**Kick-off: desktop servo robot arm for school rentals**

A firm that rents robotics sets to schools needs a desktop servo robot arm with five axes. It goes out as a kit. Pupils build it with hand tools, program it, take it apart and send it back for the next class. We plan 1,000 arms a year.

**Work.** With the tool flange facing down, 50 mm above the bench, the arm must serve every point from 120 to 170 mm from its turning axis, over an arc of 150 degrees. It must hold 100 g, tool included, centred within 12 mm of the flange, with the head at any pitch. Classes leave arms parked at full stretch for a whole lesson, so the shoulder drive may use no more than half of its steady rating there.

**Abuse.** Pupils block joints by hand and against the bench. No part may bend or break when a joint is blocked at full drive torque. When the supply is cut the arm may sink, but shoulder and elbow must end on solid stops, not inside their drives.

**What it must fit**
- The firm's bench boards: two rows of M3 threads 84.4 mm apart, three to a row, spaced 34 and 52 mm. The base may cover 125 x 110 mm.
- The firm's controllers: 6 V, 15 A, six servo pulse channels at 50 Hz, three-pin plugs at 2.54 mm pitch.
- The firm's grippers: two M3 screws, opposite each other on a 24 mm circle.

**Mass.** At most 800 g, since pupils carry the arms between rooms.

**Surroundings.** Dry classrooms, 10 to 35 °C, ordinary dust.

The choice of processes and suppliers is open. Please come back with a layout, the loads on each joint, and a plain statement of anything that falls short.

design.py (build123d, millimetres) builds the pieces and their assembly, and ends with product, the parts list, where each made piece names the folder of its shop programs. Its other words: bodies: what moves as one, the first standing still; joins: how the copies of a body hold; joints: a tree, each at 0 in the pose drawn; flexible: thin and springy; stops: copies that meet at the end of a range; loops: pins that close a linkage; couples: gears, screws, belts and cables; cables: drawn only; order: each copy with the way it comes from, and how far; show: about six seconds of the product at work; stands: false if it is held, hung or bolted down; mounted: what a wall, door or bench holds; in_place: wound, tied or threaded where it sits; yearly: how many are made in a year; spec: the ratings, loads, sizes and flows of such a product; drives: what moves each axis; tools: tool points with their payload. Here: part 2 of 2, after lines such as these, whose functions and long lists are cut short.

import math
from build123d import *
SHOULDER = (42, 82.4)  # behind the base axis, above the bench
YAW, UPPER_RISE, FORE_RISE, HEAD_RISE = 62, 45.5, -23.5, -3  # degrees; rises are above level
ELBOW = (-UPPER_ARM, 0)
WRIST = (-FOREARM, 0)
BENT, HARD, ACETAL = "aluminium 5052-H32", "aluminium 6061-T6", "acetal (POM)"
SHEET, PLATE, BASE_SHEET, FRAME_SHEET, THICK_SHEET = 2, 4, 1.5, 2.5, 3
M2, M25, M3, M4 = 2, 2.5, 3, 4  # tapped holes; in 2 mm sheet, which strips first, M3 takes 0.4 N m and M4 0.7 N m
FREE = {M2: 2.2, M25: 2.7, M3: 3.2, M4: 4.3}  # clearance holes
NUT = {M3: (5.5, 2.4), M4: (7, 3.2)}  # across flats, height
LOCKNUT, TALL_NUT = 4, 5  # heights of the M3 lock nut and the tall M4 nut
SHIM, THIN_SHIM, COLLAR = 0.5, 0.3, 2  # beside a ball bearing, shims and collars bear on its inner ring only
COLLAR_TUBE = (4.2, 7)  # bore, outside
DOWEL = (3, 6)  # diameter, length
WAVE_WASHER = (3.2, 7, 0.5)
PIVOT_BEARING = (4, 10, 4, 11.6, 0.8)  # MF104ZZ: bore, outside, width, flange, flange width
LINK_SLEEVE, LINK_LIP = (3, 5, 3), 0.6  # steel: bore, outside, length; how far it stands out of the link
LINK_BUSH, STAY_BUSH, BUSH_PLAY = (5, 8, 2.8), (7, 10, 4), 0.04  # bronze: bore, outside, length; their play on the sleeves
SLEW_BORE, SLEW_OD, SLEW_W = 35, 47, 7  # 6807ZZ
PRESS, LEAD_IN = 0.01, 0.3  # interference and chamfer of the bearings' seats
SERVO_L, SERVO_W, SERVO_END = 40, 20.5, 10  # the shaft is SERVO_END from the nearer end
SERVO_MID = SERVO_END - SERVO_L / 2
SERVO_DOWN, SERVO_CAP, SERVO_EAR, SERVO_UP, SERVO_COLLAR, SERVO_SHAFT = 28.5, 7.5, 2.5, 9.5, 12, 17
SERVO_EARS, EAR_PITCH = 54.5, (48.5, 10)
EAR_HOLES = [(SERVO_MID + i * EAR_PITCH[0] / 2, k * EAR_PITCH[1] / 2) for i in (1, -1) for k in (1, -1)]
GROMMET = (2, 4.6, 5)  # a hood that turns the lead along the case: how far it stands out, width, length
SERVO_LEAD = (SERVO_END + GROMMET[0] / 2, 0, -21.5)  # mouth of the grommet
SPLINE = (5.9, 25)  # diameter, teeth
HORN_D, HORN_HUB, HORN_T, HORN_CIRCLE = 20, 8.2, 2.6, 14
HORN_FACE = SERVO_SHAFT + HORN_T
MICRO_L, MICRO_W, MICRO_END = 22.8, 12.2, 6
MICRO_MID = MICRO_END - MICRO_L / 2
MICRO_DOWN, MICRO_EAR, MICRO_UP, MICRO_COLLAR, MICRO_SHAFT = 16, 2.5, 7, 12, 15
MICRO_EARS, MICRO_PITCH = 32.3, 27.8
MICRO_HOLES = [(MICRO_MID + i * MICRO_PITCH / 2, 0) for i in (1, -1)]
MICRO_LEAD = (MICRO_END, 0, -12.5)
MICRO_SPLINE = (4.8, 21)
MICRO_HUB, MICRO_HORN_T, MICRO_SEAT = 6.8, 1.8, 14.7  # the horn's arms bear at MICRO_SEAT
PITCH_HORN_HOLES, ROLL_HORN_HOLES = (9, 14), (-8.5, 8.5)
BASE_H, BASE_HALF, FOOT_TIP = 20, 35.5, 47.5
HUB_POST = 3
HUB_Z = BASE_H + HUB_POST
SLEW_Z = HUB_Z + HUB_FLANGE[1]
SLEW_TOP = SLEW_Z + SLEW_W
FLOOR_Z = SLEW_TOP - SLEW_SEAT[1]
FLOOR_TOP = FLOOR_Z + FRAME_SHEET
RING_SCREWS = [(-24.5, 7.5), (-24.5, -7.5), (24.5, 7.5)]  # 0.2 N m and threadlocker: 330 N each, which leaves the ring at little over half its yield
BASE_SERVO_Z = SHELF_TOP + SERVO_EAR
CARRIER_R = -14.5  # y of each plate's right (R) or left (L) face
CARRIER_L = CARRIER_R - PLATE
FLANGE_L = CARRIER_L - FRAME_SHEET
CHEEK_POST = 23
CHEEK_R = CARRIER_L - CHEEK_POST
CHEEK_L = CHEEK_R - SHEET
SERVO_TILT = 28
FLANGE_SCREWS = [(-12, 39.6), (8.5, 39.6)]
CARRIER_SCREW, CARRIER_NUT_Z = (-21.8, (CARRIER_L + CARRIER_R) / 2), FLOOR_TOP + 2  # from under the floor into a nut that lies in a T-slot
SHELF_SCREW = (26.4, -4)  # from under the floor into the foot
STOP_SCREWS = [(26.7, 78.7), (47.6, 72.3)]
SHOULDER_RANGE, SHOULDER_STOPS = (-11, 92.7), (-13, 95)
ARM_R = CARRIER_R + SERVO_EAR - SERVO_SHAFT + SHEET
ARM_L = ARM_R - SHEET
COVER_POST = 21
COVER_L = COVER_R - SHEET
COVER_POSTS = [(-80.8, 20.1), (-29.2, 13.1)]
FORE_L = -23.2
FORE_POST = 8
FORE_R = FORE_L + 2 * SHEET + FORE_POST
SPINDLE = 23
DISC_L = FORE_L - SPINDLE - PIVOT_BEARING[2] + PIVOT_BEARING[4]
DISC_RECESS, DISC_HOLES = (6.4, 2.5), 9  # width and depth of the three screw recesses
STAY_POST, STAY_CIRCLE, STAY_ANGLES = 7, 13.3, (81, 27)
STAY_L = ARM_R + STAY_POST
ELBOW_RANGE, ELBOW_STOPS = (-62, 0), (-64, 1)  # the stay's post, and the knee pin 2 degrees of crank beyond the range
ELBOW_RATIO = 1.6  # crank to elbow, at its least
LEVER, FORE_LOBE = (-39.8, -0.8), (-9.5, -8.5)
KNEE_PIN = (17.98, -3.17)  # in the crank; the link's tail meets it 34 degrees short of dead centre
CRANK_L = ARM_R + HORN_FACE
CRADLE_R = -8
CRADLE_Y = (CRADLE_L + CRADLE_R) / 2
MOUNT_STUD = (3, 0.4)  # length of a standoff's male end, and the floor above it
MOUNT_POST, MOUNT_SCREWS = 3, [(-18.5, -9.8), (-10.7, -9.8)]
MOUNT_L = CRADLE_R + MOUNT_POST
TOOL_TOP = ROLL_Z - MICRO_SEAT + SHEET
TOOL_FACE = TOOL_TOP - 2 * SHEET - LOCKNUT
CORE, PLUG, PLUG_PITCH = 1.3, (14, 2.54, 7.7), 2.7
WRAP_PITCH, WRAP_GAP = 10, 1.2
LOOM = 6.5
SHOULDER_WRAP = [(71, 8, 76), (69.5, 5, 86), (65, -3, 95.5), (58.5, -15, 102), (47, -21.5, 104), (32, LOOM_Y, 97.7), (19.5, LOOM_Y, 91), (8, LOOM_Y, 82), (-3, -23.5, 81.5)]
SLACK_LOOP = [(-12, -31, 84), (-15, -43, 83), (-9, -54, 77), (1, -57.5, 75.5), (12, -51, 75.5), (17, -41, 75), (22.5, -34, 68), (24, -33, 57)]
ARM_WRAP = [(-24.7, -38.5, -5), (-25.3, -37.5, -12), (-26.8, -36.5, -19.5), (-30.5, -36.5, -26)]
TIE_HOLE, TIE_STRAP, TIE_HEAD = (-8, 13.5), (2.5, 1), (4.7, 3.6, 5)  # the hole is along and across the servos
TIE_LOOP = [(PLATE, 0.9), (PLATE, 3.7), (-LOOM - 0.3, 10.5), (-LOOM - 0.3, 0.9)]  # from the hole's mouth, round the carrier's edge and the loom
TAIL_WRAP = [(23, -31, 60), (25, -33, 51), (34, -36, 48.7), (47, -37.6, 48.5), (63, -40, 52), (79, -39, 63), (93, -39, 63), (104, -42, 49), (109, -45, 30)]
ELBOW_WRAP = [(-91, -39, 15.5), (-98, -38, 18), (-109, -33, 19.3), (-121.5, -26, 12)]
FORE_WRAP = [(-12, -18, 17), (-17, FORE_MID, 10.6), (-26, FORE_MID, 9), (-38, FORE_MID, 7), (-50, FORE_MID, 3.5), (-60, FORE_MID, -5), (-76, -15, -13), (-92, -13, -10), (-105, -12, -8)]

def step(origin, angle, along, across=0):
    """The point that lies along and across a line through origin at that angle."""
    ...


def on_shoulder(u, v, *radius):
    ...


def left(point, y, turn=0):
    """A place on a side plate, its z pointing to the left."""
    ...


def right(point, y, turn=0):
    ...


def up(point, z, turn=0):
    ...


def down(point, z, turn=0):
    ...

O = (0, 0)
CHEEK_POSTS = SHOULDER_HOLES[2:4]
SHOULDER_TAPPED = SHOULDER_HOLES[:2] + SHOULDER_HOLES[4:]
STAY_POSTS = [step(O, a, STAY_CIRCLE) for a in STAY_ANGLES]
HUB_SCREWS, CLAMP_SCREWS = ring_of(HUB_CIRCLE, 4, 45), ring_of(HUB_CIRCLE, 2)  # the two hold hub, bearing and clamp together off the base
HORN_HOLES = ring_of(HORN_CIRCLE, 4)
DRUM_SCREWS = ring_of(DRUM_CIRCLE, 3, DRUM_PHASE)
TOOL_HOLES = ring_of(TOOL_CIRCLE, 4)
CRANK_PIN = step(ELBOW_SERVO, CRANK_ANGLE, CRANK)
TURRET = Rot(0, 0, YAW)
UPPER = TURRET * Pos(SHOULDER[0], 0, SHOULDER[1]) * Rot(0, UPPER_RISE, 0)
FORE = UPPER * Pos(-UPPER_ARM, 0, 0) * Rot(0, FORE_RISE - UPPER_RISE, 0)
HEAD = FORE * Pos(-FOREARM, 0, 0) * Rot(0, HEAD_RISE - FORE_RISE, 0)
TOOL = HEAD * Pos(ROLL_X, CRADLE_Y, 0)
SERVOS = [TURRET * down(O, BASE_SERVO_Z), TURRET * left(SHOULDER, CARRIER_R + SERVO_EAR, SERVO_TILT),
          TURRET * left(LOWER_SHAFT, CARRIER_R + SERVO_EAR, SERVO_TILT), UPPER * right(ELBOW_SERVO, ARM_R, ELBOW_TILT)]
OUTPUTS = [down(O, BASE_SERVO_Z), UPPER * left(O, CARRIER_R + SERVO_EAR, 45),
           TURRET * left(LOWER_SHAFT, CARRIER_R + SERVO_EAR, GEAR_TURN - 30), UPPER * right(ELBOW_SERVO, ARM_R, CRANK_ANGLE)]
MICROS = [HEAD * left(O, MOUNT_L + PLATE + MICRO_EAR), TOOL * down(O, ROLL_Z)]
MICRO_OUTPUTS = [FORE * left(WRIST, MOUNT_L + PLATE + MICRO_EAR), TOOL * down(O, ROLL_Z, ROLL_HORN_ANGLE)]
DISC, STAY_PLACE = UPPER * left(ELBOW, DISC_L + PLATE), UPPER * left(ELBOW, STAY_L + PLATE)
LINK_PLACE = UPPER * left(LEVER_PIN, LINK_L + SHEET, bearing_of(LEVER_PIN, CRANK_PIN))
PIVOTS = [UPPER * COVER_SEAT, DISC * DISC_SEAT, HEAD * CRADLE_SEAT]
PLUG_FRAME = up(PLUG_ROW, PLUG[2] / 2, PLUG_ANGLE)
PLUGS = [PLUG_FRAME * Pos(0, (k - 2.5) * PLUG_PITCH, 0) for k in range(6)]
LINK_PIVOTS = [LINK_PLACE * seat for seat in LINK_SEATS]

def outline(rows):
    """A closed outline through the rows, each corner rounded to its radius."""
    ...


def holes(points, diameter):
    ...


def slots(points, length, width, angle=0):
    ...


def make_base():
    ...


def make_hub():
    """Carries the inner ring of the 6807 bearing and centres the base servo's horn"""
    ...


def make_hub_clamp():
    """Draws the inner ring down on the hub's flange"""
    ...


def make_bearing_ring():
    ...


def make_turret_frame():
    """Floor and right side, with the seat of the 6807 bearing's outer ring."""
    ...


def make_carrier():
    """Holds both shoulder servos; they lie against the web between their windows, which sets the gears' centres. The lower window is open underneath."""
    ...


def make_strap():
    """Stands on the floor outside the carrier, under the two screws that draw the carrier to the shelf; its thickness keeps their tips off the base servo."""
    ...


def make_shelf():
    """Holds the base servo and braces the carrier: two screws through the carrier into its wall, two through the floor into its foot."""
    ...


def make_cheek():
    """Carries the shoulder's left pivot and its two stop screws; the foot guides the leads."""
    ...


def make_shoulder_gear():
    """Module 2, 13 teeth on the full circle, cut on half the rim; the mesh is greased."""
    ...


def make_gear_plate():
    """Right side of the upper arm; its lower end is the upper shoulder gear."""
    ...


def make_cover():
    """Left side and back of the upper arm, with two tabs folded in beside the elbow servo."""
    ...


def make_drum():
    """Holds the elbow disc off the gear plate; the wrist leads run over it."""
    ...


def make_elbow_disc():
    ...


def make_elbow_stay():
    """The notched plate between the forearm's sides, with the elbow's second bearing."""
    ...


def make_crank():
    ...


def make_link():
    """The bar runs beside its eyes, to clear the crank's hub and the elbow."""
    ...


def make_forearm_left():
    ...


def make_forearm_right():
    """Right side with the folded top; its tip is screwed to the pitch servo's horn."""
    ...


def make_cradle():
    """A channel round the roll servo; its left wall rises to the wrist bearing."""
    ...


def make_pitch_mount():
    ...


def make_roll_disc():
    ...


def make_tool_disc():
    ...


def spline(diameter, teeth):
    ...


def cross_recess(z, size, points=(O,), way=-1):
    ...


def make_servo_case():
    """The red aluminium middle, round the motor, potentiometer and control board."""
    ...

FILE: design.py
def make_servo_top():
    """The gear case with its ears."""
    with BuildPart() as top:
        with BuildSketch():
            with Locations((SERVO_MID, 0)):
                RectangleRounded(SERVO_L, SERVO_W, 1.2)
        extrude(amount=SERVO_UP)
        fillet(top.edges().group_by(Axis.Z)[-1], 0.8)
        with BuildSketch():
            with Locations((SERVO_MID, 0)):
                RectangleRounded(SERVO_EARS, SERVO_W - 2, 1.5)
            holes(EAR_HOLES, FREE[M4])
            slots([(u + math.copysign(2, u), v) for u, v in EAR_HOLES], 5, 2.4)
        extrude(amount=SERVO_EAR)
        with BuildSketch(Plane.XZ):
            with Locations((SERVO_MID, SERVO_EAR)):
                Trapezoid(SERVO_L + 7, 2, 30, align=(Align.CENTER, Align.MIN))
        extrude(amount=0.75, both=True)
        with BuildSketch(Plane.XY.offset(SERVO_UP)):
            Circle(8.5)
            add(outline([(0, 8.5), (-27, 5, 1), (-27, -5, 1), (0, -8.5)]))
        extrude(amount=0.8)
        with Locations((0, 0, SERVO_UP)):
            Cylinder(6.5, SERVO_COLLAR - SERVO_UP, align=(Align.CENTER, Align.CENTER, Align.MIN))
        with Locations((0, 0, SERVO_COLLAR)):
            Hole(SPLINE[0] / 2 + 0.05, 5)
    return top.part


def make_servo_bottom():
    """The bottom cap with its four case screws, the moulding gate and the lead's grommet."""
    corners = [(i, k) for i in (1, -1) for k in (1, -1)]
    screws = [(SERVO_MID + i * 17.6, k * 7.5) for i, k in corners]
    (proud, width, length), mouth = GROMMET, SERVO_LEAD[2]
    with BuildPart() as cap:
        with BuildSketch(Plane.XY.offset(-SERVO_DOWN)):
            with Locations((SERVO_MID, 0)):
                RectangleRounded(SERVO_L, SERVO_W, 1.2)
        extrude(amount=SERVO_CAP)
        chamfer(cap.edges().group_by(Axis.Z)[0], 1)
        with BuildSketch(Plane.XY.offset(-SERVO_DOWN)):
            with Locations(*[(x + i * 2.2, y + k * 2.2) for (x, y), (i, k) in zip(screws, corners)]):
                RectangleRounded(8.8, 8.8, 2.2)
            holes(screws, 3.4)
        extrude(amount=1.6, mode=Mode.SUBTRACT)
        cross_recess(-SERVO_DOWN, 2.2, screws, 1)
        with Locations(down((SERVO_MID, 0), -SERVO_DOWN)):
            Hole(1.1, 0.4)
        with BuildSketch(Plane.XZ):
            add(outline([(SERVO_END, mouth), (SERVO_END, mouth - length), (SERVO_END + proud, mouth - length + proud, 1), (SERVO_END + proud, mouth)]))
        extrude(amount=width / 2, both=True)
    return cap.part


def output_shaft(size, start, end, thread):
    with BuildPart() as shaft:
        with Locations((0, 0, start)):
            Cylinder(size[0] / 2, 5, align=(Align.CENTER, Align.CENTER, Align.MAX))
        with BuildSketch(Plane.XY.offset(start)):
            add(spline(*size))
        extrude(amount=end - start)
        with Locations((0, 0, end)):
            Hole(thread / 2, 6.5)
    return shaft.part


def make_servo_output():
    return output_shaft(SPLINE, SERVO_COLLAR, SERVO_SHAFT, M3)


def disc_horn(thread):
    """Metal disc horn for the 25-tooth spline."""
    with BuildPart() as horn:
        with BuildSketch(Plane.XY.offset(SERVO_SHAFT)):
            Circle(HORN_D / 2)
            holes([O], FREE[M3])
            holes(HORN_HOLES, thread)
        extrude(amount=HORN_T)
        chamfer(horn.edges().filter_by(GeomType.CIRCLE).sort_by(SortBy.RADIUS)[-2:], 0.3)
        with BuildSketch(Plane.XY.offset(SERVO_COLLAR + 0.5)):
            Circle(HORN_HUB / 2)
            add(spline(SPLINE[0] + 0.02, SPLINE[1]), mode=Mode.SUBTRACT)
        extrude(amount=SERVO_SHAFT - SERVO_COLLAR - 0.5)
    return horn.part


def make_disc_horn():
    return disc_horn(M3)


def make_crank_horn():
    return disc_horn(M25)


def make_micro_case():
    screws = [(MICRO_MID + i * 9.9, k * 4.5) for i in (1, -1) for k in (1, -1)]
    with BuildPart() as case:
        with BuildSketch(Plane.XY.offset(-MICRO_DOWN)):
            with Locations((MICRO_MID, 0)):
                RectangleRounded(MICRO_L, MICRO_W, 0.8)
        extrude(amount=MICRO_DOWN + MICRO_UP)
        for z in (4.5 - MICRO_DOWN, -0.3):  # seams of the three case parts
            with BuildSketch(Plane.XY.offset(z)):
                with Locations((MICRO_MID, 0)):
                    Rectangle(MICRO_L + 1, MICRO_W + 1)
                    RectangleRounded(MICRO_L - 0.5, MICRO_W - 0.5, 0.6, mode=Mode.SUBTRACT)
            extrude(amount=0.3, mode=Mode.SUBTRACT)
        with BuildSketch():
            with Locations((MICRO_MID, 0)):
                RectangleRounded(MICRO_EARS, MICRO_W - 0.4, 1)
            holes(MICRO_HOLES, FREE[M2])
        extrude(amount=MICRO_EAR)
        with BuildSketch(Plane.XY.offset(MICRO_UP)):
            Circle(MICRO_END - 0.3)
            with Locations((-5.8, 0)):
                Circle(2.5)
        extrude(amount=MICRO_COLLAR - MICRO_UP)
        with Locations((0, 0, MICRO_COLLAR)):
            Hole(MICRO_SPLINE[0] / 2 + 0.05, 5)
        with BuildSketch(Plane.XY.offset(-MICRO_DOWN)):
            with Locations(*screws):
                Circle(1.25)
                Circle(0.95, mode=Mode.SUBTRACT)
        extrude(amount=0.8, mode=Mode.SUBTRACT)
        cross_recess(-MICRO_DOWN, 1.3, screws, 1)
    return case.part


def make_micro_output():
    return output_shaft(MICRO_SPLINE, MICRO_COLLAR, MICRO_SHAFT, M2)


def micro_horn(arm_holes):
    with BuildPart() as horn:
        with BuildSketch(Plane.XY.offset(MICRO_SEAT)):
            Circle(MICRO_HUB / 2 + 0.8)
            for r in {max(arm_holes), min(arm_holes)}:
                add(outline([(0, 3.4), (r + math.copysign(2.4, r), 2.2, 2), (r + math.copysign(2.4, r), -2.2, 2), (0, -3.4)]))
            holes([O, *((r, 0) for r in arm_holes)], FREE[M2])
        extrude(amount=MICRO_HORN_T)
        with Locations((0, 0, MICRO_SEAT)):
            Cylinder(MICRO_HUB / 2, MICRO_SEAT - MICRO_COLLAR - 0.3, align=(Align.CENTER, Align.CENTER, Align.MAX))
        with BuildSketch(Plane.XY.offset(MICRO_COLLAR)):
            add(spline(MICRO_SPLINE[0] + 0.02, MICRO_SPLINE[1]))
        extrude(amount=MICRO_SHAFT - MICRO_COLLAR, mode=Mode.SUBTRACT)
    return horn.part


def make_pitch_horn():
    return micro_horn(PITCH_HORN_HOLES)


def make_roll_horn():
    return micro_horn(ROLL_HORN_HOLES)


def make_plug():
    """Three-pin servo plug, 2.54 mm pitch; the lead enters at x = 0."""
    length, width, height = PLUG
    with BuildPart() as plug:
        Box(length, width, height, align=(Align.MIN, Align.CENTER, Align.CENTER))
        chamfer(plug.edges().filter_by(Axis.X).group_by(Axis.Y)[0], 0.5)  # keys it
        with Locations(*[(length, 0, k * width) for k in (-1, 0, 1)]):
            Box(12, 1, 1, mode=Mode.SUBTRACT)
    return plug.part


def make_cable_tie():
    """Drawn tight, its tail cut off."""
    width, thickness = TIE_STRAP
    with BuildSketch() as inside:
        Polygon(*TIE_LOOP, align=None)
        fillet(inside.vertices().group_by(Axis.X)[0], LOOM / 2)
    with BuildPart() as tie:
        with BuildSketch():
            add(inside.sketch)
            offset(amount=thickness)
        extrude(amount=width / 2, both=True)
        with Locations(Location((1.5, 7.4), -32)):
            Box(*TIE_HEAD)
        extrude(inside.sketch, amount=width, both=True, mode=Mode.SUBTRACT)
    return tie.part


# ======== Bought: bearings and fasteners
def turned(rows):
    with BuildPart() as part:
        with BuildSketch(Plane.XZ):
            add(outline(rows))
        revolve(axis=Axis.Z)
    return part.part


def make_sleeve(bore, outside, length, start=0):
    return turned([(bore / 2, start), (outside / 2, start), (outside / 2, start + length), (bore / 2, start + length)])


def make_inner_ring(bore, outside, width, flange=0, lip=0):
    """The flange's underside, or the upper face of a plain bearing, lies on z = 0."""
    r, land, low, corner = bore / 2, (bore + 0.3 * (outside - bore)) / 2, lip - width, 0.04 * width
    return turned([(r + corner, low), (land, low), (land, lip), (r + corner, lip), (r, lip - corner), (r, low + corner)])


def make_outer_ring(bore, outside, width, flange=0, lip=0):
    """With its two shields."""
    shield, land, r, low = (bore + 0.3 * (outside - bore)) / 2 + 0.05, (outside - 0.25 * (outside - bore)) / 2, outside / 2, lip - width
    rim = [(r, 0), (flange / 2, 0), (flange / 2, lip)] if flange else [(r, -0.3), (r - 0.3, 0)]
    return turned([(shield, low + 0.3), (land, low + 0.3), (land, low), (r - 0.2, low), (r, low + 0.2), *rim, (land, lip), (land, lip - 0.3), (shield, lip - 0.3)])


def make_screw(d, length, head="socket"):
    diameter, height, key = {"socket": {M3: (5.5, 3, 2.5), M4: (7, 4, 3)}, "button": {M3: (5.7, 1.65, 2)}, "pan": {M2: (4, 1.6, 0), M25: (5, 2.1, 0), M3: (5.6, 2.4, 0)}}[head][d]
    edge = {"socket": 0.1 * d, "button": 1.35, "pan": 0.5 * height}[head]
    with BuildPart() as screw:
        Cylinder(diameter / 2, height, align=(Align.CENTER, Align.CENTER, Align.MIN))
        fillet(screw.edges().group_by(Axis.Z)[-1], edge)
        Cylinder(d / 2, length, align=(Align.CENTER, Align.CENTER, Align.MAX))
        chamfer(screw.edges().group_by(Axis.Z)[0], 0.12 * d)
        if key:
            with BuildSketch(Plane.XY.offset(height)):
                RegularPolygon(key / 2, 6, major_radius=False)
            extrude(amount=-0.55 * height, mode=Mode.SUBTRACT)
        else:
            cross_recess(height, d)
    return screw.part


def make_hexagon(flats, bore, length, insert=0):
    """A nut or standoff; insert is the height of a lock nut's nylon collar."""
    with BuildPart() as part:
        with BuildSketch():
            RegularPolygon(flats / 2, 6, major_radius=False)
        extrude(amount=length)
        add(turned([(0, 0), (flats / 2, 0), (0.6 * flats, 0.07 * flats), (0.6 * flats, length - 0.07 * flats), (flats / 2, length), (0, length)]), mode=Mode.INTERSECT)
        if insert:
            with Locations((0, 0, length)):
                Cylinder(0.47 * flats, insert, align=(Align.CENTER, Align.CENTER, Align.MIN))
        Hole(bore / 2)
    return part.part


def make_nut(d, lock=False):
    flats, height = NUT[d]
    return make_hexagon(flats, d, height, LOCKNUT - height if lock else 0)


def make_standoff(d, length):
    return make_hexagon({M2: 4, M3: 5, M4: 7}[d], d, length)


def make_stud_standoff(d, length, stud, floor):
    """Male at one end and female at the other."""
    with BuildPart() as post:
        add(make_standoff(d, length))
        with Locations((0, 0, -stud)):
            Cylinder(d / 2, stud + floor, align=(Align.CENTER, Align.CENTER, Align.MIN))
    return post.part


def make_dowel(d, length):
    with BuildPart() as dowel:
        Cylinder(d / 2, length, align=(Align.CENTER, Align.CENTER, Align.MIN))
        chamfer(dowel.edges().filter_by(GeomType.CIRCLE), LEAD_IN)
    return dowel.part


if __name__ == "__main__":
    case, top, bottom, output, horn = make_servo_case(), make_servo_top(), make_servo_bottom(), make_servo_output(), make_disc_horn()
    micro_case, micro_output = make_micro_case(), make_micro_output()
    pivot_in, pivot_out = make_inner_ring(*PIVOT_BEARING), make_outer_ring(*PIVOT_BEARING)
    link_sleeve = make_sleeve(M3 + 0.05, *LINK_SLEEVE[1:], LINK_LIP - LINK_SLEEVE[2])
    link_bush = make_sleeve(LINK_BUSH[0] + BUSH_PLAY, *LINK_BUSH[1:], LINK_LIP - (LINK_SLEEVE[2] + LINK_BUSH[2]) / 2)
    m3 = {length: make_screw(M3, length) for length in (5, 8, 10, 12, 14, 18, 20)}
    m4 = {length: make_screw(M4, length) for length in (6, 10, 12, 16, 20)}
    m2 = {length: make_screw(M2, length, "pan") for length in (4, 5, 6, 8)}
    horn_screw, crank_screw, button = make_screw(M3, 8, "pan"), make_screw(M25, 6, "pan"), make_screw(M3, 12, "button")
    nut3, nut4, lock3, tall4 = make_nut(M3), make_nut(M4), make_nut(M3, True), make_standoff(M4, TALL_NUT)
    shim3, shim4, collar = make_sleeve(M3 + 0.05, 6, SHIM), make_sleeve(M4 + 0.05, 8, SHIM), make_sleeve(*COLLAR_TUBE, COLLAR)
    hub_post, mount_post, washer = make_hexagon(5, FREE[M3], HUB_POST), make_stud_standoff(M2, MOUNT_POST, *MOUNT_STUD), make_sleeve(*WAVE_WASHER)
    post = {length: make_standoff(M3, length) for length in (CHEEK_POST, COVER_POST, STAY_POST, FORE_POST)}
    lip, link_lip, slew = PIVOT_BEARING[4], LINK_LIP, (SLEW_BORE, SLEW_OD, SLEW_W)
    stay_posts = [step(ELBOW, 0, *p) for p in STAY_POSTS]
    assembly = Compound(children=[
        Location() * make_base(),  # Base-1
        *[up(p, BASE_H) * hub_post for p in HUB_SCREWS],  # Hub spacer
        up(O, HUB_Z) * make_hub(),  # Hub-1
        up(O, SLEW_TOP) * make_hub_clamp(),  # Hub clamp-1
        *[down(p, HUB_Z) * make_screw(M3, 12, "pan") for p in CLAMP_SCREWS],  # Clamp screw
        *[down(p, BASE_H - BASE_SHEET) * washer for p in HUB_SCREWS],  # Wave washer
        *[down(p, BASE_H - BASE_SHEET - WAVE_WASHER[2]) * m3[18] for p in HUB_SCREWS],  # Hub screw
        up(O, SLEW_TOP) * make_inner_ring(*slew),  # Base bearing inner ring-1
        TURRET * up(O, SLEW_TOP) * make_outer_ring(*slew),  # Base bearing outer ring-1
        TURRET * up(O, SLEW_Z - SHEET) * make_bearing_ring(),  # Bearing ring-1
        TURRET * make_turret_frame(),  # Turret frame-1
        *[TURRET * down(p, SLEW_Z - SHEET) * m3[14] for p in RING_SCREWS[:2]],  # Ring screw
        *[TURRET * up(p, FLOOR_TOP) * nut3 for p in RING_SCREWS[:2]],  # Ring nut
        TURRET * down(RING_SCREWS[2], SLEW_Z - SHEET) * m3[18],  # Rear ring screw-1
        TURRET * make_shelf(),  # Servo shelf-1
        TURRET * down(SHELF_SCREW, FLOOR_Z) * m3[8],  # Shelf screw-1
        TURRET * make_carrier(),  # Servo carrier-1
        TURRET * down(CARRIER_SCREW, FLOOR_Z) * m3[8],  # Carrier screw-1
        TURRET * up(CARRIER_SCREW, CARRIER_NUT_Z, 90) * nut3,  # Carrier nut-1
        TURRET * make_strap(),  # Carrier strap-1
        TURRET * left(FLANGE_SCREWS[0], FLANGE_L) * m3[10],  # Front flange screw-1
        TURRET * left(FLANGE_SCREWS[1], FLANGE_L) * m3[10],  # Rear flange screw-1
        *[place * case for place in SERVOS],  # Servo case
        *[place * top for place in SERVOS],  # Servo top
        *[place * bottom for place in SERVOS],  # Servo bottom
        *[place * output for place in OUTPUTS],  # Servo output
        *[place * horn for place in OUTPUTS[:3]],  # Disc horn
        OUTPUTS[3] * make_crank_horn(),  # Crank horn-1
        *[place * up(O, HORN_FACE) * m3[8] for place in OUTPUTS[:3]],  # Spline screw
        OUTPUTS[3] * up(O, HORN_FACE) * horn_screw,  # Crank spline screw-1
        *[down(p, HUB_Z) * horn_screw for p in HORN_HOLES],  # Horn screw
        *[place * down(p, SERVO_SHAFT - SHEET) * horn_screw for place in OUTPUTS[1:3] for p in HORN_HOLES],  # Horn screw
        *[TURRET * up(p, BASE_SERVO_Z) * m4[6] for p in EAR_HOLES],  # Ear screw
        *[TURRET * right(p, CARRIER_R + SERVO_EAR) * m4[6] for p in SHOULDER_TAPPED],  # Ear screw
        *[SERVOS[3] * up(p, SERVO_EAR) * m4[6] for p in EAR_HOLES],  # Ear screw
        *[TURRET * right(p, CARRIER_R + SERVO_EAR) * button for p in CHEEK_POSTS],  # Button screw
        *[TURRET * left(p, CARRIER_L) * post[CHEEK_POST] for p in CHEEK_POSTS],  # Cheek standoff
        TURRET * make_cheek(),  # Cheek-1
        *[TURRET * left(p, CHEEK_L) * m3[8] for p in CHEEK_POSTS],  # Cheek screw
        *[TURRET * left(p, CHEEK_L) * tall4 for p in STOP_SCREWS],  # Stop nut
        *[TURRET * left(p, CHEEK_L - TALL_NUT) * m4[10] for p in STOP_SCREWS],  # Stop screw
        TURRET * left(SHOULDER, CHEEK_L) * tall4,  # Pivot nut-1
        TURRET * right(SHOULDER, CHEEK_R) * nut4,  # Cheek nut-1
        TURRET * left(SHOULDER, CHEEK_L - TALL_NUT) * make_sleeve(M4 + 0.05, 8, THIN_SHIM),  # Thin shim-1
        OUTPUTS[2] * up(O, SERVO_SHAFT - SHEET) * make_shoulder_gear(),  # Shoulder gear-1
        UPPER * make_gear_plate(),  # Gear plate-1
        UPPER * make_cover(),  # Arm cover-1
        *[UPPER * left(p, ARM_L) * post[COVER_POST] for p in COVER_POSTS],  # Cover standoff
        *[UPPER * face(p, y) * m3[8] for face, y in ((right, ARM_R), (left, COVER_L)) for p in COVER_POSTS],  # Cover screw
        *[place * pivot_in for place in PIVOTS],  # Pivot bearing inner ring
        *[place * pivot_out for place in PIVOTS],  # Pivot bearing outer ring
        *[place * up(O, lip) * shim4 for place in PIVOTS],  # Shim
        PIVOTS[0] * up(O, lip + SHIM) * m4[16],  # Pivot screw-1
        PIVOTS[1] * up(O, lip + SHIM) * m4[12],  # Spindle screw-1
        PIVOTS[2] * up(O, lip + SHIM) * m4[12],  # Wrist screw-1
        FORE * right(WRIST, FORE_L + SHEET) * nut4,  # Wrist nut-1
        UPPER * left(ELBOW, ARM_L) * make_drum(),  # Elbow drum-1
        DISC * make_elbow_disc(),  # Elbow disc-1

        *[UPPER * left(step(ELBOW, 0, *p), DISC_L + DISC_RECESS[1]) * m3[20] for p in DRUM_SCREWS],  # Drum screw
        *[UPPER * right(p, ARM_R) * post[STAY_POST] for p in stay_posts],  # Stay standoff
        *[UPPER * left(p, ARM_L) * make_screw(M3, 5, "button") for p in stay_posts],  # Stay foot screw
        STAY_PLACE * make_elbow_stay(),  # Elbow stay-1
        STAY_PLACE * make_sleeve(STAY_BUSH[0] + BUSH_PLAY, *STAY_BUSH[1:]),  # Stay bush-1
        *[UPPER * right(p, STAY_L + PLATE) * washer for p in stay_posts],  # Wave washer
        *[UPPER * right(p, STAY_L + PLATE + WAVE_WASHER[2]) * m3[8] for p in stay_posts],  # Stay screw
        FORE * left(O, FORE_L) * make_standoff(M4, SPINDLE),  # Elbow spindle-1
        FORE * right(O, FORE_L + SHEET) * make_sleeve(M4 + 0.05, STAY_BUSH[0], FORE_POST),  # Elbow sleeve-1
        FORE * left(WRIST, FORE_L) * collar,  # Collar-1
        FORE * right(O, FORE_R) * shim4,  # Shim-4
        FORE * right(O, FORE_R + SHIM) * m4[20],  # Elbow screw-1
        FORE * make_forearm_left(),  # Forearm left-1
        FORE * make_forearm_right(),  # Forearm right-1
        *[FORE * right(p, FORE_L + SHEET) * post[FORE_POST] for p in (LEVER, FORE_LOBE)],  # Forearm standoff
        *[FORE * left(p, FORE_L) * m3[5] for p in (LEVER, FORE_LOBE)],  # Forearm screw
        FORE * right(FORE_LOBE, FORE_R) * m3[5],  # Forearm screw-3
        OUTPUTS[3] * up(O, HORN_FACE) * make_crank(),  # Crank-1
        *[OUTPUTS[3] * up(p, HORN_FACE + THICK_SHEET) * crank_screw for p in HORN_HOLES],  # Crank screw
        OUTPUTS[3] * down(KNEE_PIN, HORN_FACE + THICK_SHEET) * make_dowel(*DOWEL),  # Knee pin-1
        LINK_PLACE * make_link(),  # Link-1
        *[place * link_sleeve for place in LINK_PIVOTS],  # Link sleeve
        *[place * link_bush for place in LINK_PIVOTS],  # Link bush
        *[place * up(O, z) * shim3 for place in LINK_PIVOTS for z in (link_lip - LINK_SLEEVE[2] - SHIM, link_lip)],  # Link shim
        LINK_PIVOTS[0] * up(O, link_lip + SHIM) * m3[10],  # Link screw-1
        UPPER * right(CRANK_PIN, CRANK_L + THICK_SHEET) * m3[10],  # Link screw-2
        LINK_PIVOTS[1] * up(O, link_lip + SHIM) * nut3,  # Link nut-1
        *[place * micro_case for place in MICROS],  # Micro servo case
        *[place * micro_output for place in MICRO_OUTPUTS],  # Micro servo output
        MICRO_OUTPUTS[0] * make_pitch_horn(),  # Pitch horn-1
        MICRO_OUTPUTS[1] * make_roll_horn(),  # Roll horn-1
        *[place * up(O, MICRO_SEAT + MICRO_HORN_T) * m2[5] for place in MICRO_OUTPUTS],  # Micro spline screw
        *[place * up((r, 0), MICRO_SEAT + MICRO_HORN_T) * m2[4] for place, arm in zip(MICRO_OUTPUTS, (PITCH_HORN_HOLES, ROLL_HORN_HOLES)) for r in arm],  # Micro horn screw
        HEAD * left(O, MOUNT_L + PLATE) * make_pitch_mount(),  # Pitch mount-1
        *[place * down(p, 0) * m2[8] for place in MICROS for p in MICRO_HOLES],  # Micro ear screw
        HEAD * make_cradle(),  # Cradle-1
        *[HEAD * right(p, CRADLE_R) * mount_post for p in MOUNT_SCREWS],  # Mount spacer
        *[HEAD * right(p, MOUNT_L + PLATE) * m2[6] for p in MOUNT_SCREWS],  # Mount screw
        TOOL * up(O, TOOL_TOP - SHEET) * make_roll_disc(),  # Roll disc-1
        TOOL * up(O, TOOL_FACE) * make_tool_disc(),  # Tool disc-1
        *[TOOL * down(p, TOOL_FACE) * m3[12] for p in TOOL_HOLES[1::2]],  # Disc screw
        *[TOOL * up(p, TOOL_FACE + SHEET) * lock3 for p in TOOL_HOLES[1::2]],  # Disc lock nut
        *[TOOL * up(p, TOOL_TOP) * nut3 for p in TOOL_HOLES[1::2]],  # Disc nut
        *[TOOL * up(p, TOOL_FACE + SHEET) * m3[10] for p in TOOL_HOLES[::2]],  # Tool screw
        *[TOOL * down(p, TOOL_FACE) * nut3 for p in TOOL_HOLES[::2]],  # Disc nut
        TURRET * left(on_shoulder(*TIE_HOLE), CARRIER_L, SERVO_TILT) * Rot(0, 90, 0) * make_cable_tie(),  # Cable tie-1
        *[place * make_plug() for place in PLUGS],  # Servo plug
    ])


# ======== Product
def copies(name, first, last=None):
    return [f"{name}-{k}" for k in range(first, (last or first) + 1)]


def one(*names):
    return [f"{name}-1" for name in names]


def servo(k):
    return [f"Servo {part}-{k}" for part in ("case", "top", "bottom")]


def rings(name, k):
    return [f"{name} bearing inner ring-{k}", f"{name} bearing outer ring-{k}"]


def point(frame, x=0, y=0, z=0):
    return [round(v, 4) for v in (frame * Pos(x, y, z)).position]


def heading(frame, x=0, y=0, z=0):
    return [round(v, 6) for v in (frame * Pos(x, y, z)).position - frame.position]


UP, DOWN, LEFT, RIGHT = [0, 0, 1], [0, 0, -1], heading(TURRET, y=-1), heading(TURRET, y=1)
HEAD_UP, HEAD_DOWN = heading(HEAD, z=1), heading(HEAD, z=-1)


def put(what, way=None, travel=30):
    what = [what] if isinstance(what, str) else what
    return {"put": what, "from": way, "travel": travel} if way else {"put": what}


def group(name, *steps):
    return {"group": name, "steps": list(steps)}


def washered(screw, washer, way):
    """The washer is slipped on its screw, and they go in together."""
    return [group(screw, put(screw), put(washer, [-v for v in way])), put(f"@{screw}", way)]


def made(material, *names, finish="aluminium", **more):
    return {name: {"folder": name.lower().replace(" ", "_"), "material": material, "finish": finish, **more} for name in names}


def standard(size, finish, *names):
    return {name: {"bought": size, "finish": finish} for name in names}


def bought(size, material, finish, grams=None, threads=()):
    return {"bought": size, "material": material, "finish": finish, **({"grams": grams} if grams else {}), **({"threads": list(threads)} if threads else {})}


def tapped(d, start, end, at=O):
    return {"male": False, "d": d, "pitch": {M2: 0.4, M25: 0.45, M3: 0.5, M4: 0.7}[d], "from": [*at, start], "to": [*at, end]}


def standoff(d, length):
    return bought(f"hexagon standoff M{d} x {length}, female-female, brass", "brass", "brass", threads=[tapped(d, 0, length)])


def bearing(name, size, inner, outer):
    return {f"{name} bearing {ring} ring": bought(size, "bearing steel", "ground steel", grams) for ring, grams in (("inner", inner), ("outer", outer))}


def cable(d, finish, *stretches):
    """A cable through (body, frame, points) stretches, each point heading from the one before it to the one after."""
    way = [(body, Vector(point(frame, *p))) for body, frame, points in stretches for p in points]
    aim = lambda k: ((way[min(k + 1, len(way) - 1)][1] - way[k][1]).normalized() if k < len(way) - 1 else Vector()) + ((way[k][1] - way[k - 1][1]).normalized() if k else Vector())
    return {"d": d, "finish": finish, "through": [[body, [round(v, 2) for v in p], [round(v, 3) for v in aim(k).normalized()]] for k, (body, p) in enumerate(way)]}


def lead(*stretches):
    """Ground, supply and signal side by side, across each frame's y."""
    return [cable(CORE, f"{colour} plastic", *[(body, frame * Pos(0, k * CORE, 0), points) for body, frame, points in stretches])
            for k, colour in ((-1, "brown"), (0, "red"), (1, "orange"))]


def bow(centre, radius, *angles):
    """Points of a lead's bend, in its frame's xz plane."""
    return [(x, 0, z) for x, z in (step(centre, angle, radius) for angle in angles)]


def wrap(d, body, frame, points, *further):
    """A bundle in black spiral wrap; the leads show along its gap."""
    path = Edge.make_spline([Vector(p) for p in points])
    quarters = 4 * round(path.length / WRAP_PITCH)
    across, gap = Vector(0, 0, 1), []
    for k in range(quarters + 1):
        across = path.tangent_at(k / quarters).cross(across).normalized()
        gap.append(path.position_at(k / quarters) + across * (d - WRAP_GAP / 2) / 2)
    middle = [path.position_at(k / quarters) for k in range(0, quarters + 1, 4)]
    return [cable(d, WRAP, (body, frame, middle), *further), cable(WRAP_GAP, "orange plastic", (body, frame, gap))]


SERVO = "hobby servo standard 62 g, digital, metal gears, 180 deg, 2.5 N m, 4.8 to 7.2 V, 2.85 A stalled"
MICRO = "hobby servo micro 13.5 g, metal gears, 180 deg, 0.2 N m, 4.8 to 6 V, 0.8 A stalled"
BLACK, ZINC, WRAP = "blackened steel", "zinc steel", "black plastic"
STALL, RATED, SPEED = 2.5, 0.83, 360  # N m and degrees a second; a third of stall is the steady rating
MICRO_STALL, MICRO_RATED, MICRO_SPEED = 0.2, 0.066, 600
LEAD_BEND = 6
LEAD_OUT = bow((SERVO_LEAD[0] + LEAD_BEND, SERVO_LEAD[2]), LEAD_BEND, 180, 150, 120, 90)  # from the grommet, outward
LINKAGE = 0.95 * ELBOW_RATIO  # less the bushes' friction

product = {
    "name": "Desktop servo robot arm, five axes and six servos",
    "yearly": 1000,
    "pieces": {
        **made(BENT, "Base", "Turret frame", "Carrier strap", "Arm cover", "Forearm right", "Cradle"),
        **made(BENT, "Cheek", threads=[{**tapped(M4, 0, 0), "from": [x, CHEEK_L, z], "to": [x, CHEEK_R, z]} for x, z in STOP_SCREWS]),
        **made(HARD, "Hub", "Hub clamp", "Bearing ring", "Servo shelf", "Servo carrier", "Shoulder gear", "Gear plate", "Elbow disc", "Elbow stay",
               "Crank", "Link", "Forearm left", "Pitch mount", "Roll disc", "Tool disc"),
        **made(ACETAL, "Elbow drum", finish="black plastic"),
        "Servo case": bought(SERVO, "aluminium", "#d0201a paint", 38),
        "Servo top": bought(SERVO, "pa6, glass-filled", "black plastic", 17),
        "Servo bottom": bought(SERVO, "pa6, glass-filled", "black plastic", 5),
        "Servo output": bought(SERVO, "brass", "brass", 2, [tapped(M3, SERVO_SHAFT, SERVO_SHAFT - 6.5)]),
        **{name: bought(f"metal disc horn, 25-tooth spline, 20 across, four M{d} on 14", "aluminium", finish, 2.5, [tapped(d, SERVO_SHAFT, HORN_FACE, p) for p in HORN_HOLES])
           for name, d, finish in (("Disc horn", M3, "aluminium"), ("Crank horn", M25, "black paint"))},
        "Micro servo case": bought(MICRO, "pc", "#5c4f3a plastic", 12.8),
        "Micro servo output": bought(MICRO, "brass", "brass", 0.7, [tapped(M2, MICRO_SHAFT, MICRO_SHAFT - 6.5)]),
        "Pitch horn": bought("single-arm horn, 21-tooth spline", "pa6", "black plastic", 0.3),
        "Roll horn": bought("double-arm horn, 21-tooth spline", "pa6", "black plastic", 0.4),
        "Servo plug": bought("three-pin plug, 2.54 mm pitch, 3 A", "pa6", "black plastic", 0.5),
        "Cable tie": {**bought("cable tie 2.5 x 100, nylon, 80 N", "pa66", "black plastic", 0.3), "flexible": True},
        **bearing("Base", "ball bearing 6807ZZ, 35 x 47 x 7", 11, 18),
        **bearing("Pivot", "flanged ball bearing MF104ZZ, 4 x 10 x 4", 0.4, 1.1),
        "Link bush": bought("plain bush 5 x 8 x 2.8, bronze CuSn8", "bronze", "brass", 0.7),
        "Stay bush": bought("plain bush 7 x 10 x 4, bronze CuSn8", "bronze", "brass", 1.4),
        "Link sleeve": bought("round sleeve 3 x 5 x 3, steel, ground", "steel", "ground steel"),
        "Elbow sleeve": bought("round sleeve 4 x 7 x 8, steel, ground", "steel", "ground steel"),
        "Cheek standoff": standoff(M3, CHEEK_POST),
        "Cover standoff": standoff(M3, COVER_POST),
        "Stay standoff": standoff(M3, STAY_POST),
        "Forearm standoff": standoff(M3, FORE_POST),
        "Elbow spindle": standoff(M4, SPINDLE),
        "Hub spacer": bought("hexagon spacer 3.2 x 5 x 3, brass", "brass", "brass"),
        "Mount spacer": bought("hexagon standoff M2 x 3 + 3, male-female, brass", "brass", "brass",
                               threads=[tapped(M2, MOUNT_POST, MOUNT_STUD[1]), {**tapped(M2, 0, -MOUNT_STUD[0]), "male": True}]),
        **{name: bought("tall hexagon nut M4 x 5, 7 across flats, steel", "steel", ZINC, threads=[tapped(M4, 0, TALL_NUT)]) for name in ("Stop nut", "Pivot nut")},
        "Collar": bought("round spacer 4.2 x 7 x 2, brass", "brass", "brass"),
        "Shim": bought("shim ring 4 x 8 x 0.5, steel, DIN 988", "steel", ZINC),
        "Thin shim": bought("shim ring 4 x 8 x 0.3, steel, DIN 988", "steel", ZINC),
        "Link shim": bought("shim ring 3 x 6 x 0.5, steel, DIN 988", "steel", ZINC),
        **standard("ISO4762 M3x5", BLACK, "Forearm screw"),
        **standard("ISO4762 M3x8", BLACK, "Carrier screw", "Shelf screw", "Spline screw", "Cheek screw", "Cover screw", "Stay screw"),
        **standard("ISO4762 M3x10", BLACK, "Front flange screw", "Rear flange screw", "Link screw", "Tool screw"),
        **standard("ISO4762 M3x12", BLACK, "Disc screw"),
        **standard("ISO4762 M3x14", BLACK, "Ring screw"),
        **standard("ISO4762 M3x18", BLACK, "Hub screw", "Rear ring screw"),
        **standard("ISO4762 M3x20", BLACK, "Drum screw"),
        **standard("ISO4762 M4x6", BLACK, "Ear screw"),
        **standard("ISO4762 M4x10", BLACK, "Stop screw"),
        **standard("ISO4762 M4x12", BLACK, "Spindle screw", "Wrist screw"),
        **standard("ISO4762 M4x16", BLACK, "Pivot screw"),
        **standard("ISO4762 M4x20", BLACK, "Elbow screw"),
        **standard("ISO7380 M3x5", BLACK, "Stay foot screw"),
        **standard("ISO7380 M3x12", ZINC, "Button screw"),
        **standard("ISO7045 M3x8", BLACK, "Horn screw", "Crank spline screw"),
        **standard("ISO7045 M3x12", BLACK, "Clamp screw"),
        **standard("ISO7045 M2.5x6", BLACK, "Crank screw"),
        **standard("ISO7045 M2x4", ZINC, "Micro horn screw"),
        **standard("ISO7045 M2x5", ZINC, "Micro spline screw"),
        **standard("ISO7045 M2x8", BLACK, "Micro ear screw"),
        **standard("ISO7045 M2x6", BLACK, "Mount screw"),
        **standard("DIN137 M3", BLACK, "Wave washer"),
        **standard("ISO4032 M3", ZINC, "Ring nut", "Carrier nut", "Link nut", "Disc nut"),
        **standard("ISO4032 M4", ZINC, "Wrist nut", "Cheek nut"),
        **standard("ISO10511 M3", ZINC, "Disc lock nut"),
        **standard("ISO2338 3x6", "ground steel", "Knee pin"),
    },
    "bodies": {
        "base": one("Base", "Hub", "Hub clamp", "Base bearing inner ring", "Servo output", "Disc horn", "Spline screw"),
        "turret": [*one("Turret frame", "Bearing ring", "Base bearing outer ring", "Rear ring screw", "Servo shelf", "Shelf screw", "Servo carrier", "Carrier screw", "Carrier nut",
                        "Carrier strap", "Front flange screw", "Rear flange screw", "Cheek", "Cheek nut", "Pivot nut", "Thin shim", "Shim", "Pivot bearing inner ring", "Pivot screw",
                        "Cable tie"),
                   *servo(1), *servo(2), *servo(3), *copies("Ear screw", 1, 10),
                   *(c for name in ("Ring screw", "Ring nut", "Button screw", "Cheek standoff", "Cheek screw", "Stop nut", "Stop screw") for c in copies(name, 1, 2))],
        "lower gear": ["Shoulder gear-1", "Servo output-3", "Disc horn-3", "Spline screw-3", *copies("Horn screw", 9, 12)],
        "upper arm": [*one("Gear plate", "Arm cover", "Elbow drum", "Elbow disc", "Elbow stay"), "Servo output-2", "Disc horn-2", "Spline screw-2", *servo(4),
                      *copies("Horn screw", 5, 8), *copies("Ear screw", 11, 14), *copies("Cover screw", 1, 4), *copies("Drum screw", 1, 3), *copies("Pivot bearing outer ring", 1, 2), "Stay bush-1",
                      *copies("Wave washer", 5, 6),
                      *(c for name in ("Cover standoff", "Stay standoff", "Stay foot screw", "Stay screw") for c in copies(name, 1, 2))],
        "crank": [*one("Crank", "Crank spline screw", "Knee pin", "Link nut"), "Servo output-4", "Crank horn-1", *copies("Crank screw", 1, 4), "Link screw-2", "Link sleeve-2",
                  *copies("Link shim", 3, 4)],
        "link": ["Link-1", *copies("Link bush", 1, 2)],
        "forearm": [*one("Forearm left", "Forearm right", "Elbow spindle", "Elbow screw", "Wrist screw", "Wrist nut", "Link screw", "Link sleeve", "Micro servo output", "Pitch horn",
                         "Micro spline screw", "Spindle screw", "Elbow sleeve", "Collar"), *copies("Pivot bearing inner ring", 2, 3), *copies("Shim", 2, 4),
                    *copies("Forearm screw", 1, 3), *(c for name in ("Forearm standoff", "Link shim", "Micro horn screw") for c in copies(name, 1, 2))],
        "head": [*one("Cradle", "Pitch mount"), "Pivot bearing outer ring-3", *copies("Micro ear screw", 1, 4),
                 *(c for name in ("Micro servo case", "Mount spacer", "Mount screw") for c in copies(name, 1, 2))],
        "flange": [*one("Roll disc", "Tool disc", "Roll horn"), *copies("Tool screw", 1, 2), "Micro servo output-2", "Micro spline screw-2", *copies("Micro horn screw", 3, 4),
                   *copies("Disc screw", 1, 2), *copies("Disc lock nut", 1, 2), *copies("Disc nut", 1, 4)],
    },
    # The small bearings sit lightly tight; their flanges and clamped inner rings keep them in.
    # The disc's bearing alone locates the elbow along its axis: the stay's bush slides on its sleeve and takes up the stack's scatter.
    "joins": [
        ["Base bearing inner ring-1", "Hub-1", "press"],
        *[[f"Pivot bearing outer ring-{k}", seat, "press"] for k, seat in zip((1, 2, 3), one("Arm cover", "Elbow disc", "Cradle"))],
        *[[bush, "Link-1", "press"] for bush in copies("Link bush", 1, 2)],
        ["Stay bush-1", "Elbow stay-1", "press"],
        ["Knee pin-1", "Crank-1", "press"],
        ["Cable tie-1", "Servo carrier-1", "tie"],
    ],
    # Each range is that of its joint alone: the controller also keeps the folded arm's head off the base and the bench.
    # The lower gear, crank and link have no range of their own, and swing 104, 110 and 106 degrees, never all round
    "joints": [
        {"name": "base", "type": "hinge", "on": "base", "moves": "turret", "at": [0, 0, SLEW_TOP], "axis": UP, "range": [-90 - YAW, 90 - YAW]},
        {"name": "shoulder", "type": "hinge", "on": "turret", "moves": "upper arm", "at": point(UPPER, y=ARM_L), "axis": RIGHT, "range": list(SHOULDER_RANGE)},
        {"name": "second shoulder servo", "type": "hinge", "on": "turret", "moves": "lower gear", "at": point(OUTPUTS[2], z=SERVO_SHAFT), "axis": RIGHT},
        {"name": "elbow", "type": "hinge", "on": "upper arm", "moves": "forearm", "at": point(FORE, y=FORE_L), "axis": RIGHT, "range": list(ELBOW_RANGE)},
        {"name": "crank", "type": "hinge", "on": "upper arm", "moves": "crank", "at": point(OUTPUTS[3], z=SERVO_SHAFT), "axis": RIGHT},
        {"name": "link", "type": "hinge", "on": "crank", "moves": "link", "at": point(LINK_PIVOTS[1]), "axis": RIGHT},
        {"name": "wrist pitch", "type": "hinge", "on": "forearm", "moves": "head", "at": point(HEAD, y=CRADLE_Y), "axis": RIGHT, "range": [-90, 90]},
        {"name": "tool roll", "type": "hinge", "on": "head", "moves": "flange", "at": point(TOOL, z=TOOL_TOP), "axis": HEAD_UP, "range": [-90, 90]},
    ],
    "loops": [{"between": ["link", "forearm"], "at": point(LINK_PIVOTS[0]), "axis": RIGHT}],
    "couples": [{"follows": "second shoulder servo", "drive": "shoulder", "ratio": -1, "between": ["Shoulder gear-1", "Gear plate-1"]}],
    # The stop screws carry the arm when the supply is off; they stand 2 degrees beyond the controller's range.
    "stops": [{"joint": "shoulder", "at": end, "between": ["Arm cover-1", screw]} for end, screw in zip(SHOULDER_STOPS, copies("Stop screw", 1, 2))]
             + [{"joint": "elbow", "at": end, "between": pair} for end, pair in zip(ELBOW_STOPS, (["Forearm left-1", "Stay standoff-2"], one("Link", "Knee pin")))],
    "drives": [
        {"joint": "base", "by": ["Servo top-1", "Servo output-1"], "rated": RATED, "peak": STALL, "speed": SPEED},
        {"joint": "shoulder", "by": ["Servo top-2", "Servo output-2"], "rated": 2 * RATED, "peak": 2 * STALL, "speed": SPEED},
        # The linkage's ratio rises from mid-range to 2.4 and 2.2 at the ends, with more torque and less speed
        {"joint": "elbow", "by": ["Servo top-4", "Servo output-4"], "rated": round(LINKAGE * RATED, 1), "peak": round(LINKAGE * STALL, 1), "speed": SPEED / ELBOW_RATIO},
        {"joint": "wrist pitch", "by": ["Micro servo case-1", "Micro servo output-1"], "rated": MICRO_RATED, "peak": MICRO_STALL, "speed": MICRO_SPEED},
        {"joint": "tool roll", "by": ["Micro servo case-2", "Micro servo output-2"], "rated": MICRO_RATED, "peak": MICRO_STALL, "speed": MICRO_SPEED},
    ],
    "tools": [{"on": "Tool disc-1", "at": point(TOOL, z=TOOL_FACE), "payload_kg": 0.1}],
    "stands": False,  # six M3 screws of the buyer's hold it to the bench
    "mounted": ["Base-1"],
    # One servo rail, 6 V at 13 A, and six pulse channels at 50 Hz come from the buyer's controller.
    # The kit brings a fused extension for each lead and a latching switch for the rail, not modelled yet; the arm sinks when the rail is cut.
    # Each servo holds its own driver and potentiometer and has one three-core lead to its plug:
    # 1 base, 2 and 3 shoulder, 4 elbow (2.85 A each, stalled), 5 wrist pitch, 6 tool roll (0.8 A each).
    # The arm's three leads leave it far from the shoulder's screws and join the slack loop, which pays out: 75 long, and the arm laid back takes 55.
    "cables": [
        *lead(("turret", TURRET, [(SERVO_LEAD[0], 0, BASE_SERVO_Z - SERVO_LEAD[2]), *bow((17, 61.2), 6, 180, 220, 260, 298), (30, 0, 61.3), (48, 0, 70.9), (57, 0, 76), (62.5, 0, 84), (65, -1, 94)])),
        *lead(("turret", SERVOS[1], [*LEAD_OUT, (20.5, 0, -15.3), (24.5, 0, -14.5)])),
        *lead(("turret", SERVOS[2], [*LEAD_OUT, (20, 1, -16), (22.3, 4, -17.5), (23.5, 8.5, -19)])),
        *wrap(LOOM, "turret", TURRET, SHOULDER_WRAP + SLACK_LOOP),
        *lead(("upper arm", SERVOS[3], [*LEAD_OUT, (20, -0.3, -14.8), (22.5, -1.5, -13), (24, -4.5, -11)])),
        *wrap(6, "upper arm", UPPER, ARM_WRAP, ("turret", TURRET, [(-11, -39, 85), SLACK_LOOP[1]])),
        *lead(("head", MICROS[0], [MICRO_LEAD, (11, 0, -12.5), (15, 0, -10)])),
        *lead(("head", MICROS[1], [MICRO_LEAD, (8.3, 0, -11.9), (10, 0, -10.3), (11, 0, -8)])),
        cable(4.5, WRAP, ("head", HEAD, [(-14.5, CRADLE_Y, -5), (-8, CRADLE_Y, -11), (3, -14, -12.5)]), ("forearm", FORE, [(-121, -11, -9), (-105, -12, -8)])),
        cable(4.5, WRAP, ("head", HEAD, [(15, 11.5, 0), (22, 5, -1)]), ("forearm", FORE, [(-112, -6, -6), (-100, -11, -8)])),
        *wrap(6, "upper arm", UPPER, ELBOW_WRAP, ("forearm", FORE, FORE_WRAP)),
        *[core for y in (-43, -36) for core in lead(("upper arm", UPPER, [(-91, (y - 39) / 2, 15.5), (-81, y, 14.6), (-72, y, 15.8), (-42, y, 9), (-32, y, 6), (-26, (y - 39) / 2, 0), ARM_WRAP[0]]))],
        *wrap(LOOM, "turret", TURRET, TAIL_WRAP, ("base", PLUG_FRAME, [(-31, 0, 7), (-14, 0, 0)])),
        *[core for place in PLUGS for core in lead(("base", PLUG_FRAME * Rot(90, 0, 0), [(-15, 0, 0)]), ("base", place * Rot(90, 0, 0), [(-4, 0, 0), (0, 0, 0)]))],
    ],
    # Of a disc horn's four ways round, one meets the 25 teeth within 1.8 degrees; the servo is jogged by that rest, and the pulse is stored as its zero.
    # The lower shoulder servo comes second, its gear in mesh, and its zero is trimmed until the pair draws least current at rest.
    # The crank goes on with the elbow halfway between its stops and its servo at the middle pulse.
    # The screws of every pivot go in with medium threadlocker.
    "order": [
        group("turret",
              put("Hub-1"),
              put(rings("Base", 1), UP),
              put("Disc horn-1", UP),
              put(copies("Horn screw", 1, 4), DOWN),
              put("Hub clamp-1", UP),
              put(copies("Clamp screw", 1, 2), DOWN),
              put("Turret frame-1", UP),
              group("turret servos",
                    put("Servo carrier-1"),
                    put([*servo(2), "Servo output-2"], RIGHT),
                    put([*servo(3), "Servo output-3"], RIGHT),
                    # Both servos are pressed against the carrier's web while their screws are tightened.
                    put(copies("Ear screw", 5, 10), RIGHT, 40),
                    # The button screws take 0.15 N m, for the plastic ears; the standoffs are then locked on their tips, metal to metal.
                    put(copies("Button screw", 1, 2), RIGHT, 45),
                    put(copies("Cheek standoff", 1, 2), LEFT),
                    group("base servo", put("Servo shelf-1"), put([*servo(1), "Servo output-1"], UP), put(copies("Ear screw", 1, 4), UP, 40)),
                    put("@base servo", heading(TURRET, x=-1), 70),
                    put("Carrier strap-1", LEFT),
                    put(one("Front flange screw", "Rear flange screw"), LEFT)),
              # The spline finds its horn first; only then is the group screwed to the floor, where it has come to lie.
              put("@turret servos", UP, 60),
              put("Spline screw-1", DOWN, 40),
              put("Carrier nut-1", LEFT),
              put(one("Carrier screw", "Shelf screw"), DOWN),
              put("Bearing ring-1", DOWN),
              put(copies("Ring nut", 1, 2), heading(TURRET, x=-1)),
              put([*copies("Ring screw", 1, 2), "Rear ring screw-1"], DOWN)),
        put("Base-1"),
        put(copies("Hub spacer", 1, 4), UP),
        put("@turret", UP),
        {"put": ["Cable tie-1"], "in_place": "tied"},
        *[move for k in range(1, 5) for move in washered(f"Hub screw-{k}", f"Wave washer-{k}", DOWN)],
        group("gear plate",
              put("Gear plate-1"),
              put("Disc horn-2", LEFT),
              put(copies("Horn screw", 5, 8), RIGHT),
              put(copies("Cover standoff", 1, 2), LEFT),
              put(copies("Cover screw", 1, 2), RIGHT),
              put(copies("Stay foot screw", 1, 2), LEFT),
              put(copies("Stay standoff", 1, 2), RIGHT),
              put([*servo(4), "Servo output-4"], RIGHT, 40),
              put(copies("Ear screw", 11, 14), RIGHT)),
        put("@gear plate", LEFT, 50),
        put("Spline screw-2", LEFT),
        group("lower gear", put("Shoulder gear-1"), put("Disc horn-3", LEFT), put(copies("Horn screw", 9, 12), RIGHT)),
        put("@lower gear", LEFT),
        put("Spline screw-3", LEFT),
        group("cover",
              put("Arm cover-1"),
              put(rings("Pivot", 1), LEFT),
              *washered("Pivot screw-1", "Shim-1", LEFT),
              put("Thin shim-1", RIGHT),
              put("Pivot nut-1", RIGHT),
              group("cheek", put("Cheek-1"), *[move for k in (1, 2) for move in washered(f"Stop screw-{k}", f"Stop nut-{k}", LEFT)]),
              put("@cheek", RIGHT, 40),
              put("Cheek nut-1", RIGHT)),
        put("@cover", LEFT, 40),
        put(copies("Cover screw", 3, 4), LEFT),
        # The cheek is tightened last, where the pivot has led it.
        put(copies("Cheek screw", 1, 2), LEFT),
        put("Elbow drum-1", LEFT),
        group("disc", put("Elbow disc-1"), put(rings("Pivot", 2), LEFT)),
        put("@disc", LEFT),
        put(copies("Drum screw", 1, 3), LEFT),
        group("forearm",
              put("Forearm right-1"),
              put("Pitch horn-1", LEFT),
              put(copies("Micro horn screw", 1, 2), LEFT),
              group("pitch servo",
                    put("Pitch mount-1"),
                    put(["Micro servo case-1", "Micro servo output-1"], RIGHT),
                    put(copies("Micro ear screw", 1, 2), RIGHT)),
              put("@pitch servo", RIGHT),
              put("Micro spline screw-1", LEFT),
              group("link", put("Link-1"), put("Link bush-1", RIGHT), put("Link sleeve-1", RIGHT), put("Link bush-2", LEFT), *washered("Link screw-1", "Link shim-2", RIGHT), put("Link shim-1", LEFT)),
              put("@link", RIGHT),
              put("Forearm screw-3", RIGHT),
              put(copies("Forearm standoff", 1, 2), LEFT),
              *washered("Elbow screw-1", "Shim-4", RIGHT),
              put("Elbow sleeve-1", LEFT),
              group("stay", put("Elbow stay-1"), put("Stay bush-1", RIGHT)),
              put("@stay", LEFT),
              group("head",
                    put("Cradle-1"),
                    put(rings("Pivot", 3), LEFT),
                    put(copies("Mount spacer", 1, 2), RIGHT),
                    put(["Micro servo case-2", "Micro servo output-2"], HEAD_UP, 40),
                    put(copies("Micro ear screw", 3, 4), HEAD_UP),
                    group("flange",
                          put("Roll disc-1"),
                          put("Roll horn-1", HEAD_DOWN),
                          put(copies("Micro horn screw", 3, 4), HEAD_DOWN),
                          group("tool disc", put("Tool disc-1"), put(copies("Tool screw", 1, 2), HEAD_UP), put(copies("Disc nut", 3, 4), HEAD_DOWN),
                                put(copies("Disc screw", 1, 2), HEAD_DOWN), put(copies("Disc lock nut", 1, 2), HEAD_UP)),
                          put("@tool disc", HEAD_DOWN),
                          put(copies("Disc nut", 1, 2), HEAD_UP)),
                    put("@flange", HEAD_DOWN),
                    put("Micro spline screw-2", HEAD_DOWN),
                    *washered("Wrist screw-1", "Shim-3", LEFT),
                    put("Collar-1", RIGHT),
                    put("Forearm left-1", RIGHT),
                    put("Wrist nut-1", RIGHT)),
              put("@head", LEFT, 40),
              put(copies("Forearm screw", 1, 2), LEFT),
              put("Elbow spindle-1", LEFT),
              put(copies("Mount screw", 1, 2), RIGHT)),
        put("@forearm", RIGHT, 60),
        *washered("Spindle screw-1", "Shim-2", LEFT),
        # The stay is tightened last, where the spindle has led it.
        *washered("Stay screw-1", "Wave washer-5", RIGHT),
        *washered("Stay screw-2", "Wave washer-6", RIGHT),
        group("crank",
              put("Crank-1"),
              put("Knee pin-1", LEFT),
              put("Crank horn-1", LEFT),
              put(copies("Crank screw", 1, 4), RIGHT),
              put("Link screw-2", RIGHT),
              put("Link shim-3", LEFT),
              put("Link sleeve-2", LEFT)),
        put("@crank", RIGHT),
        put("Crank spline screw-1", RIGHT),
        *[{"put": [small], "path": [heading(UPPER, y=-6), heading(UPPER, z=-30)]} for small in ("Link shim-4", "Link nut-1")],
        *[put(plug, UP) for plug in copies("Servo plug", 1, 6)],
    ],
    "show": [
        {"move": {"base": 20, "shoulder": -7, "elbow": -4, "wrist pitch": 14}, "seconds": 1},
        {"move": {"shoulder": 55, "elbow": -15, "wrist pitch": -37}, "seconds": 1.2},
        {"move": {"base": -72, "tool roll": 85}, "seconds": 1.3},
        {"move": {"shoulder": 12, "elbow": -45, "wrist pitch": 36}, "seconds": 1.2},
        {"move": {"shoulder": 30, "elbow": 0, "wrist pitch": 25, "tool roll": -60}, "seconds": 1},
        {"move": {"base": 0, "shoulder": 0, "elbow": 0, "wrist pitch": 0, "tool roll": 0}, "seconds": 1.1},
    ],
    "spec": {"grams": 700, "volts": 6},
}
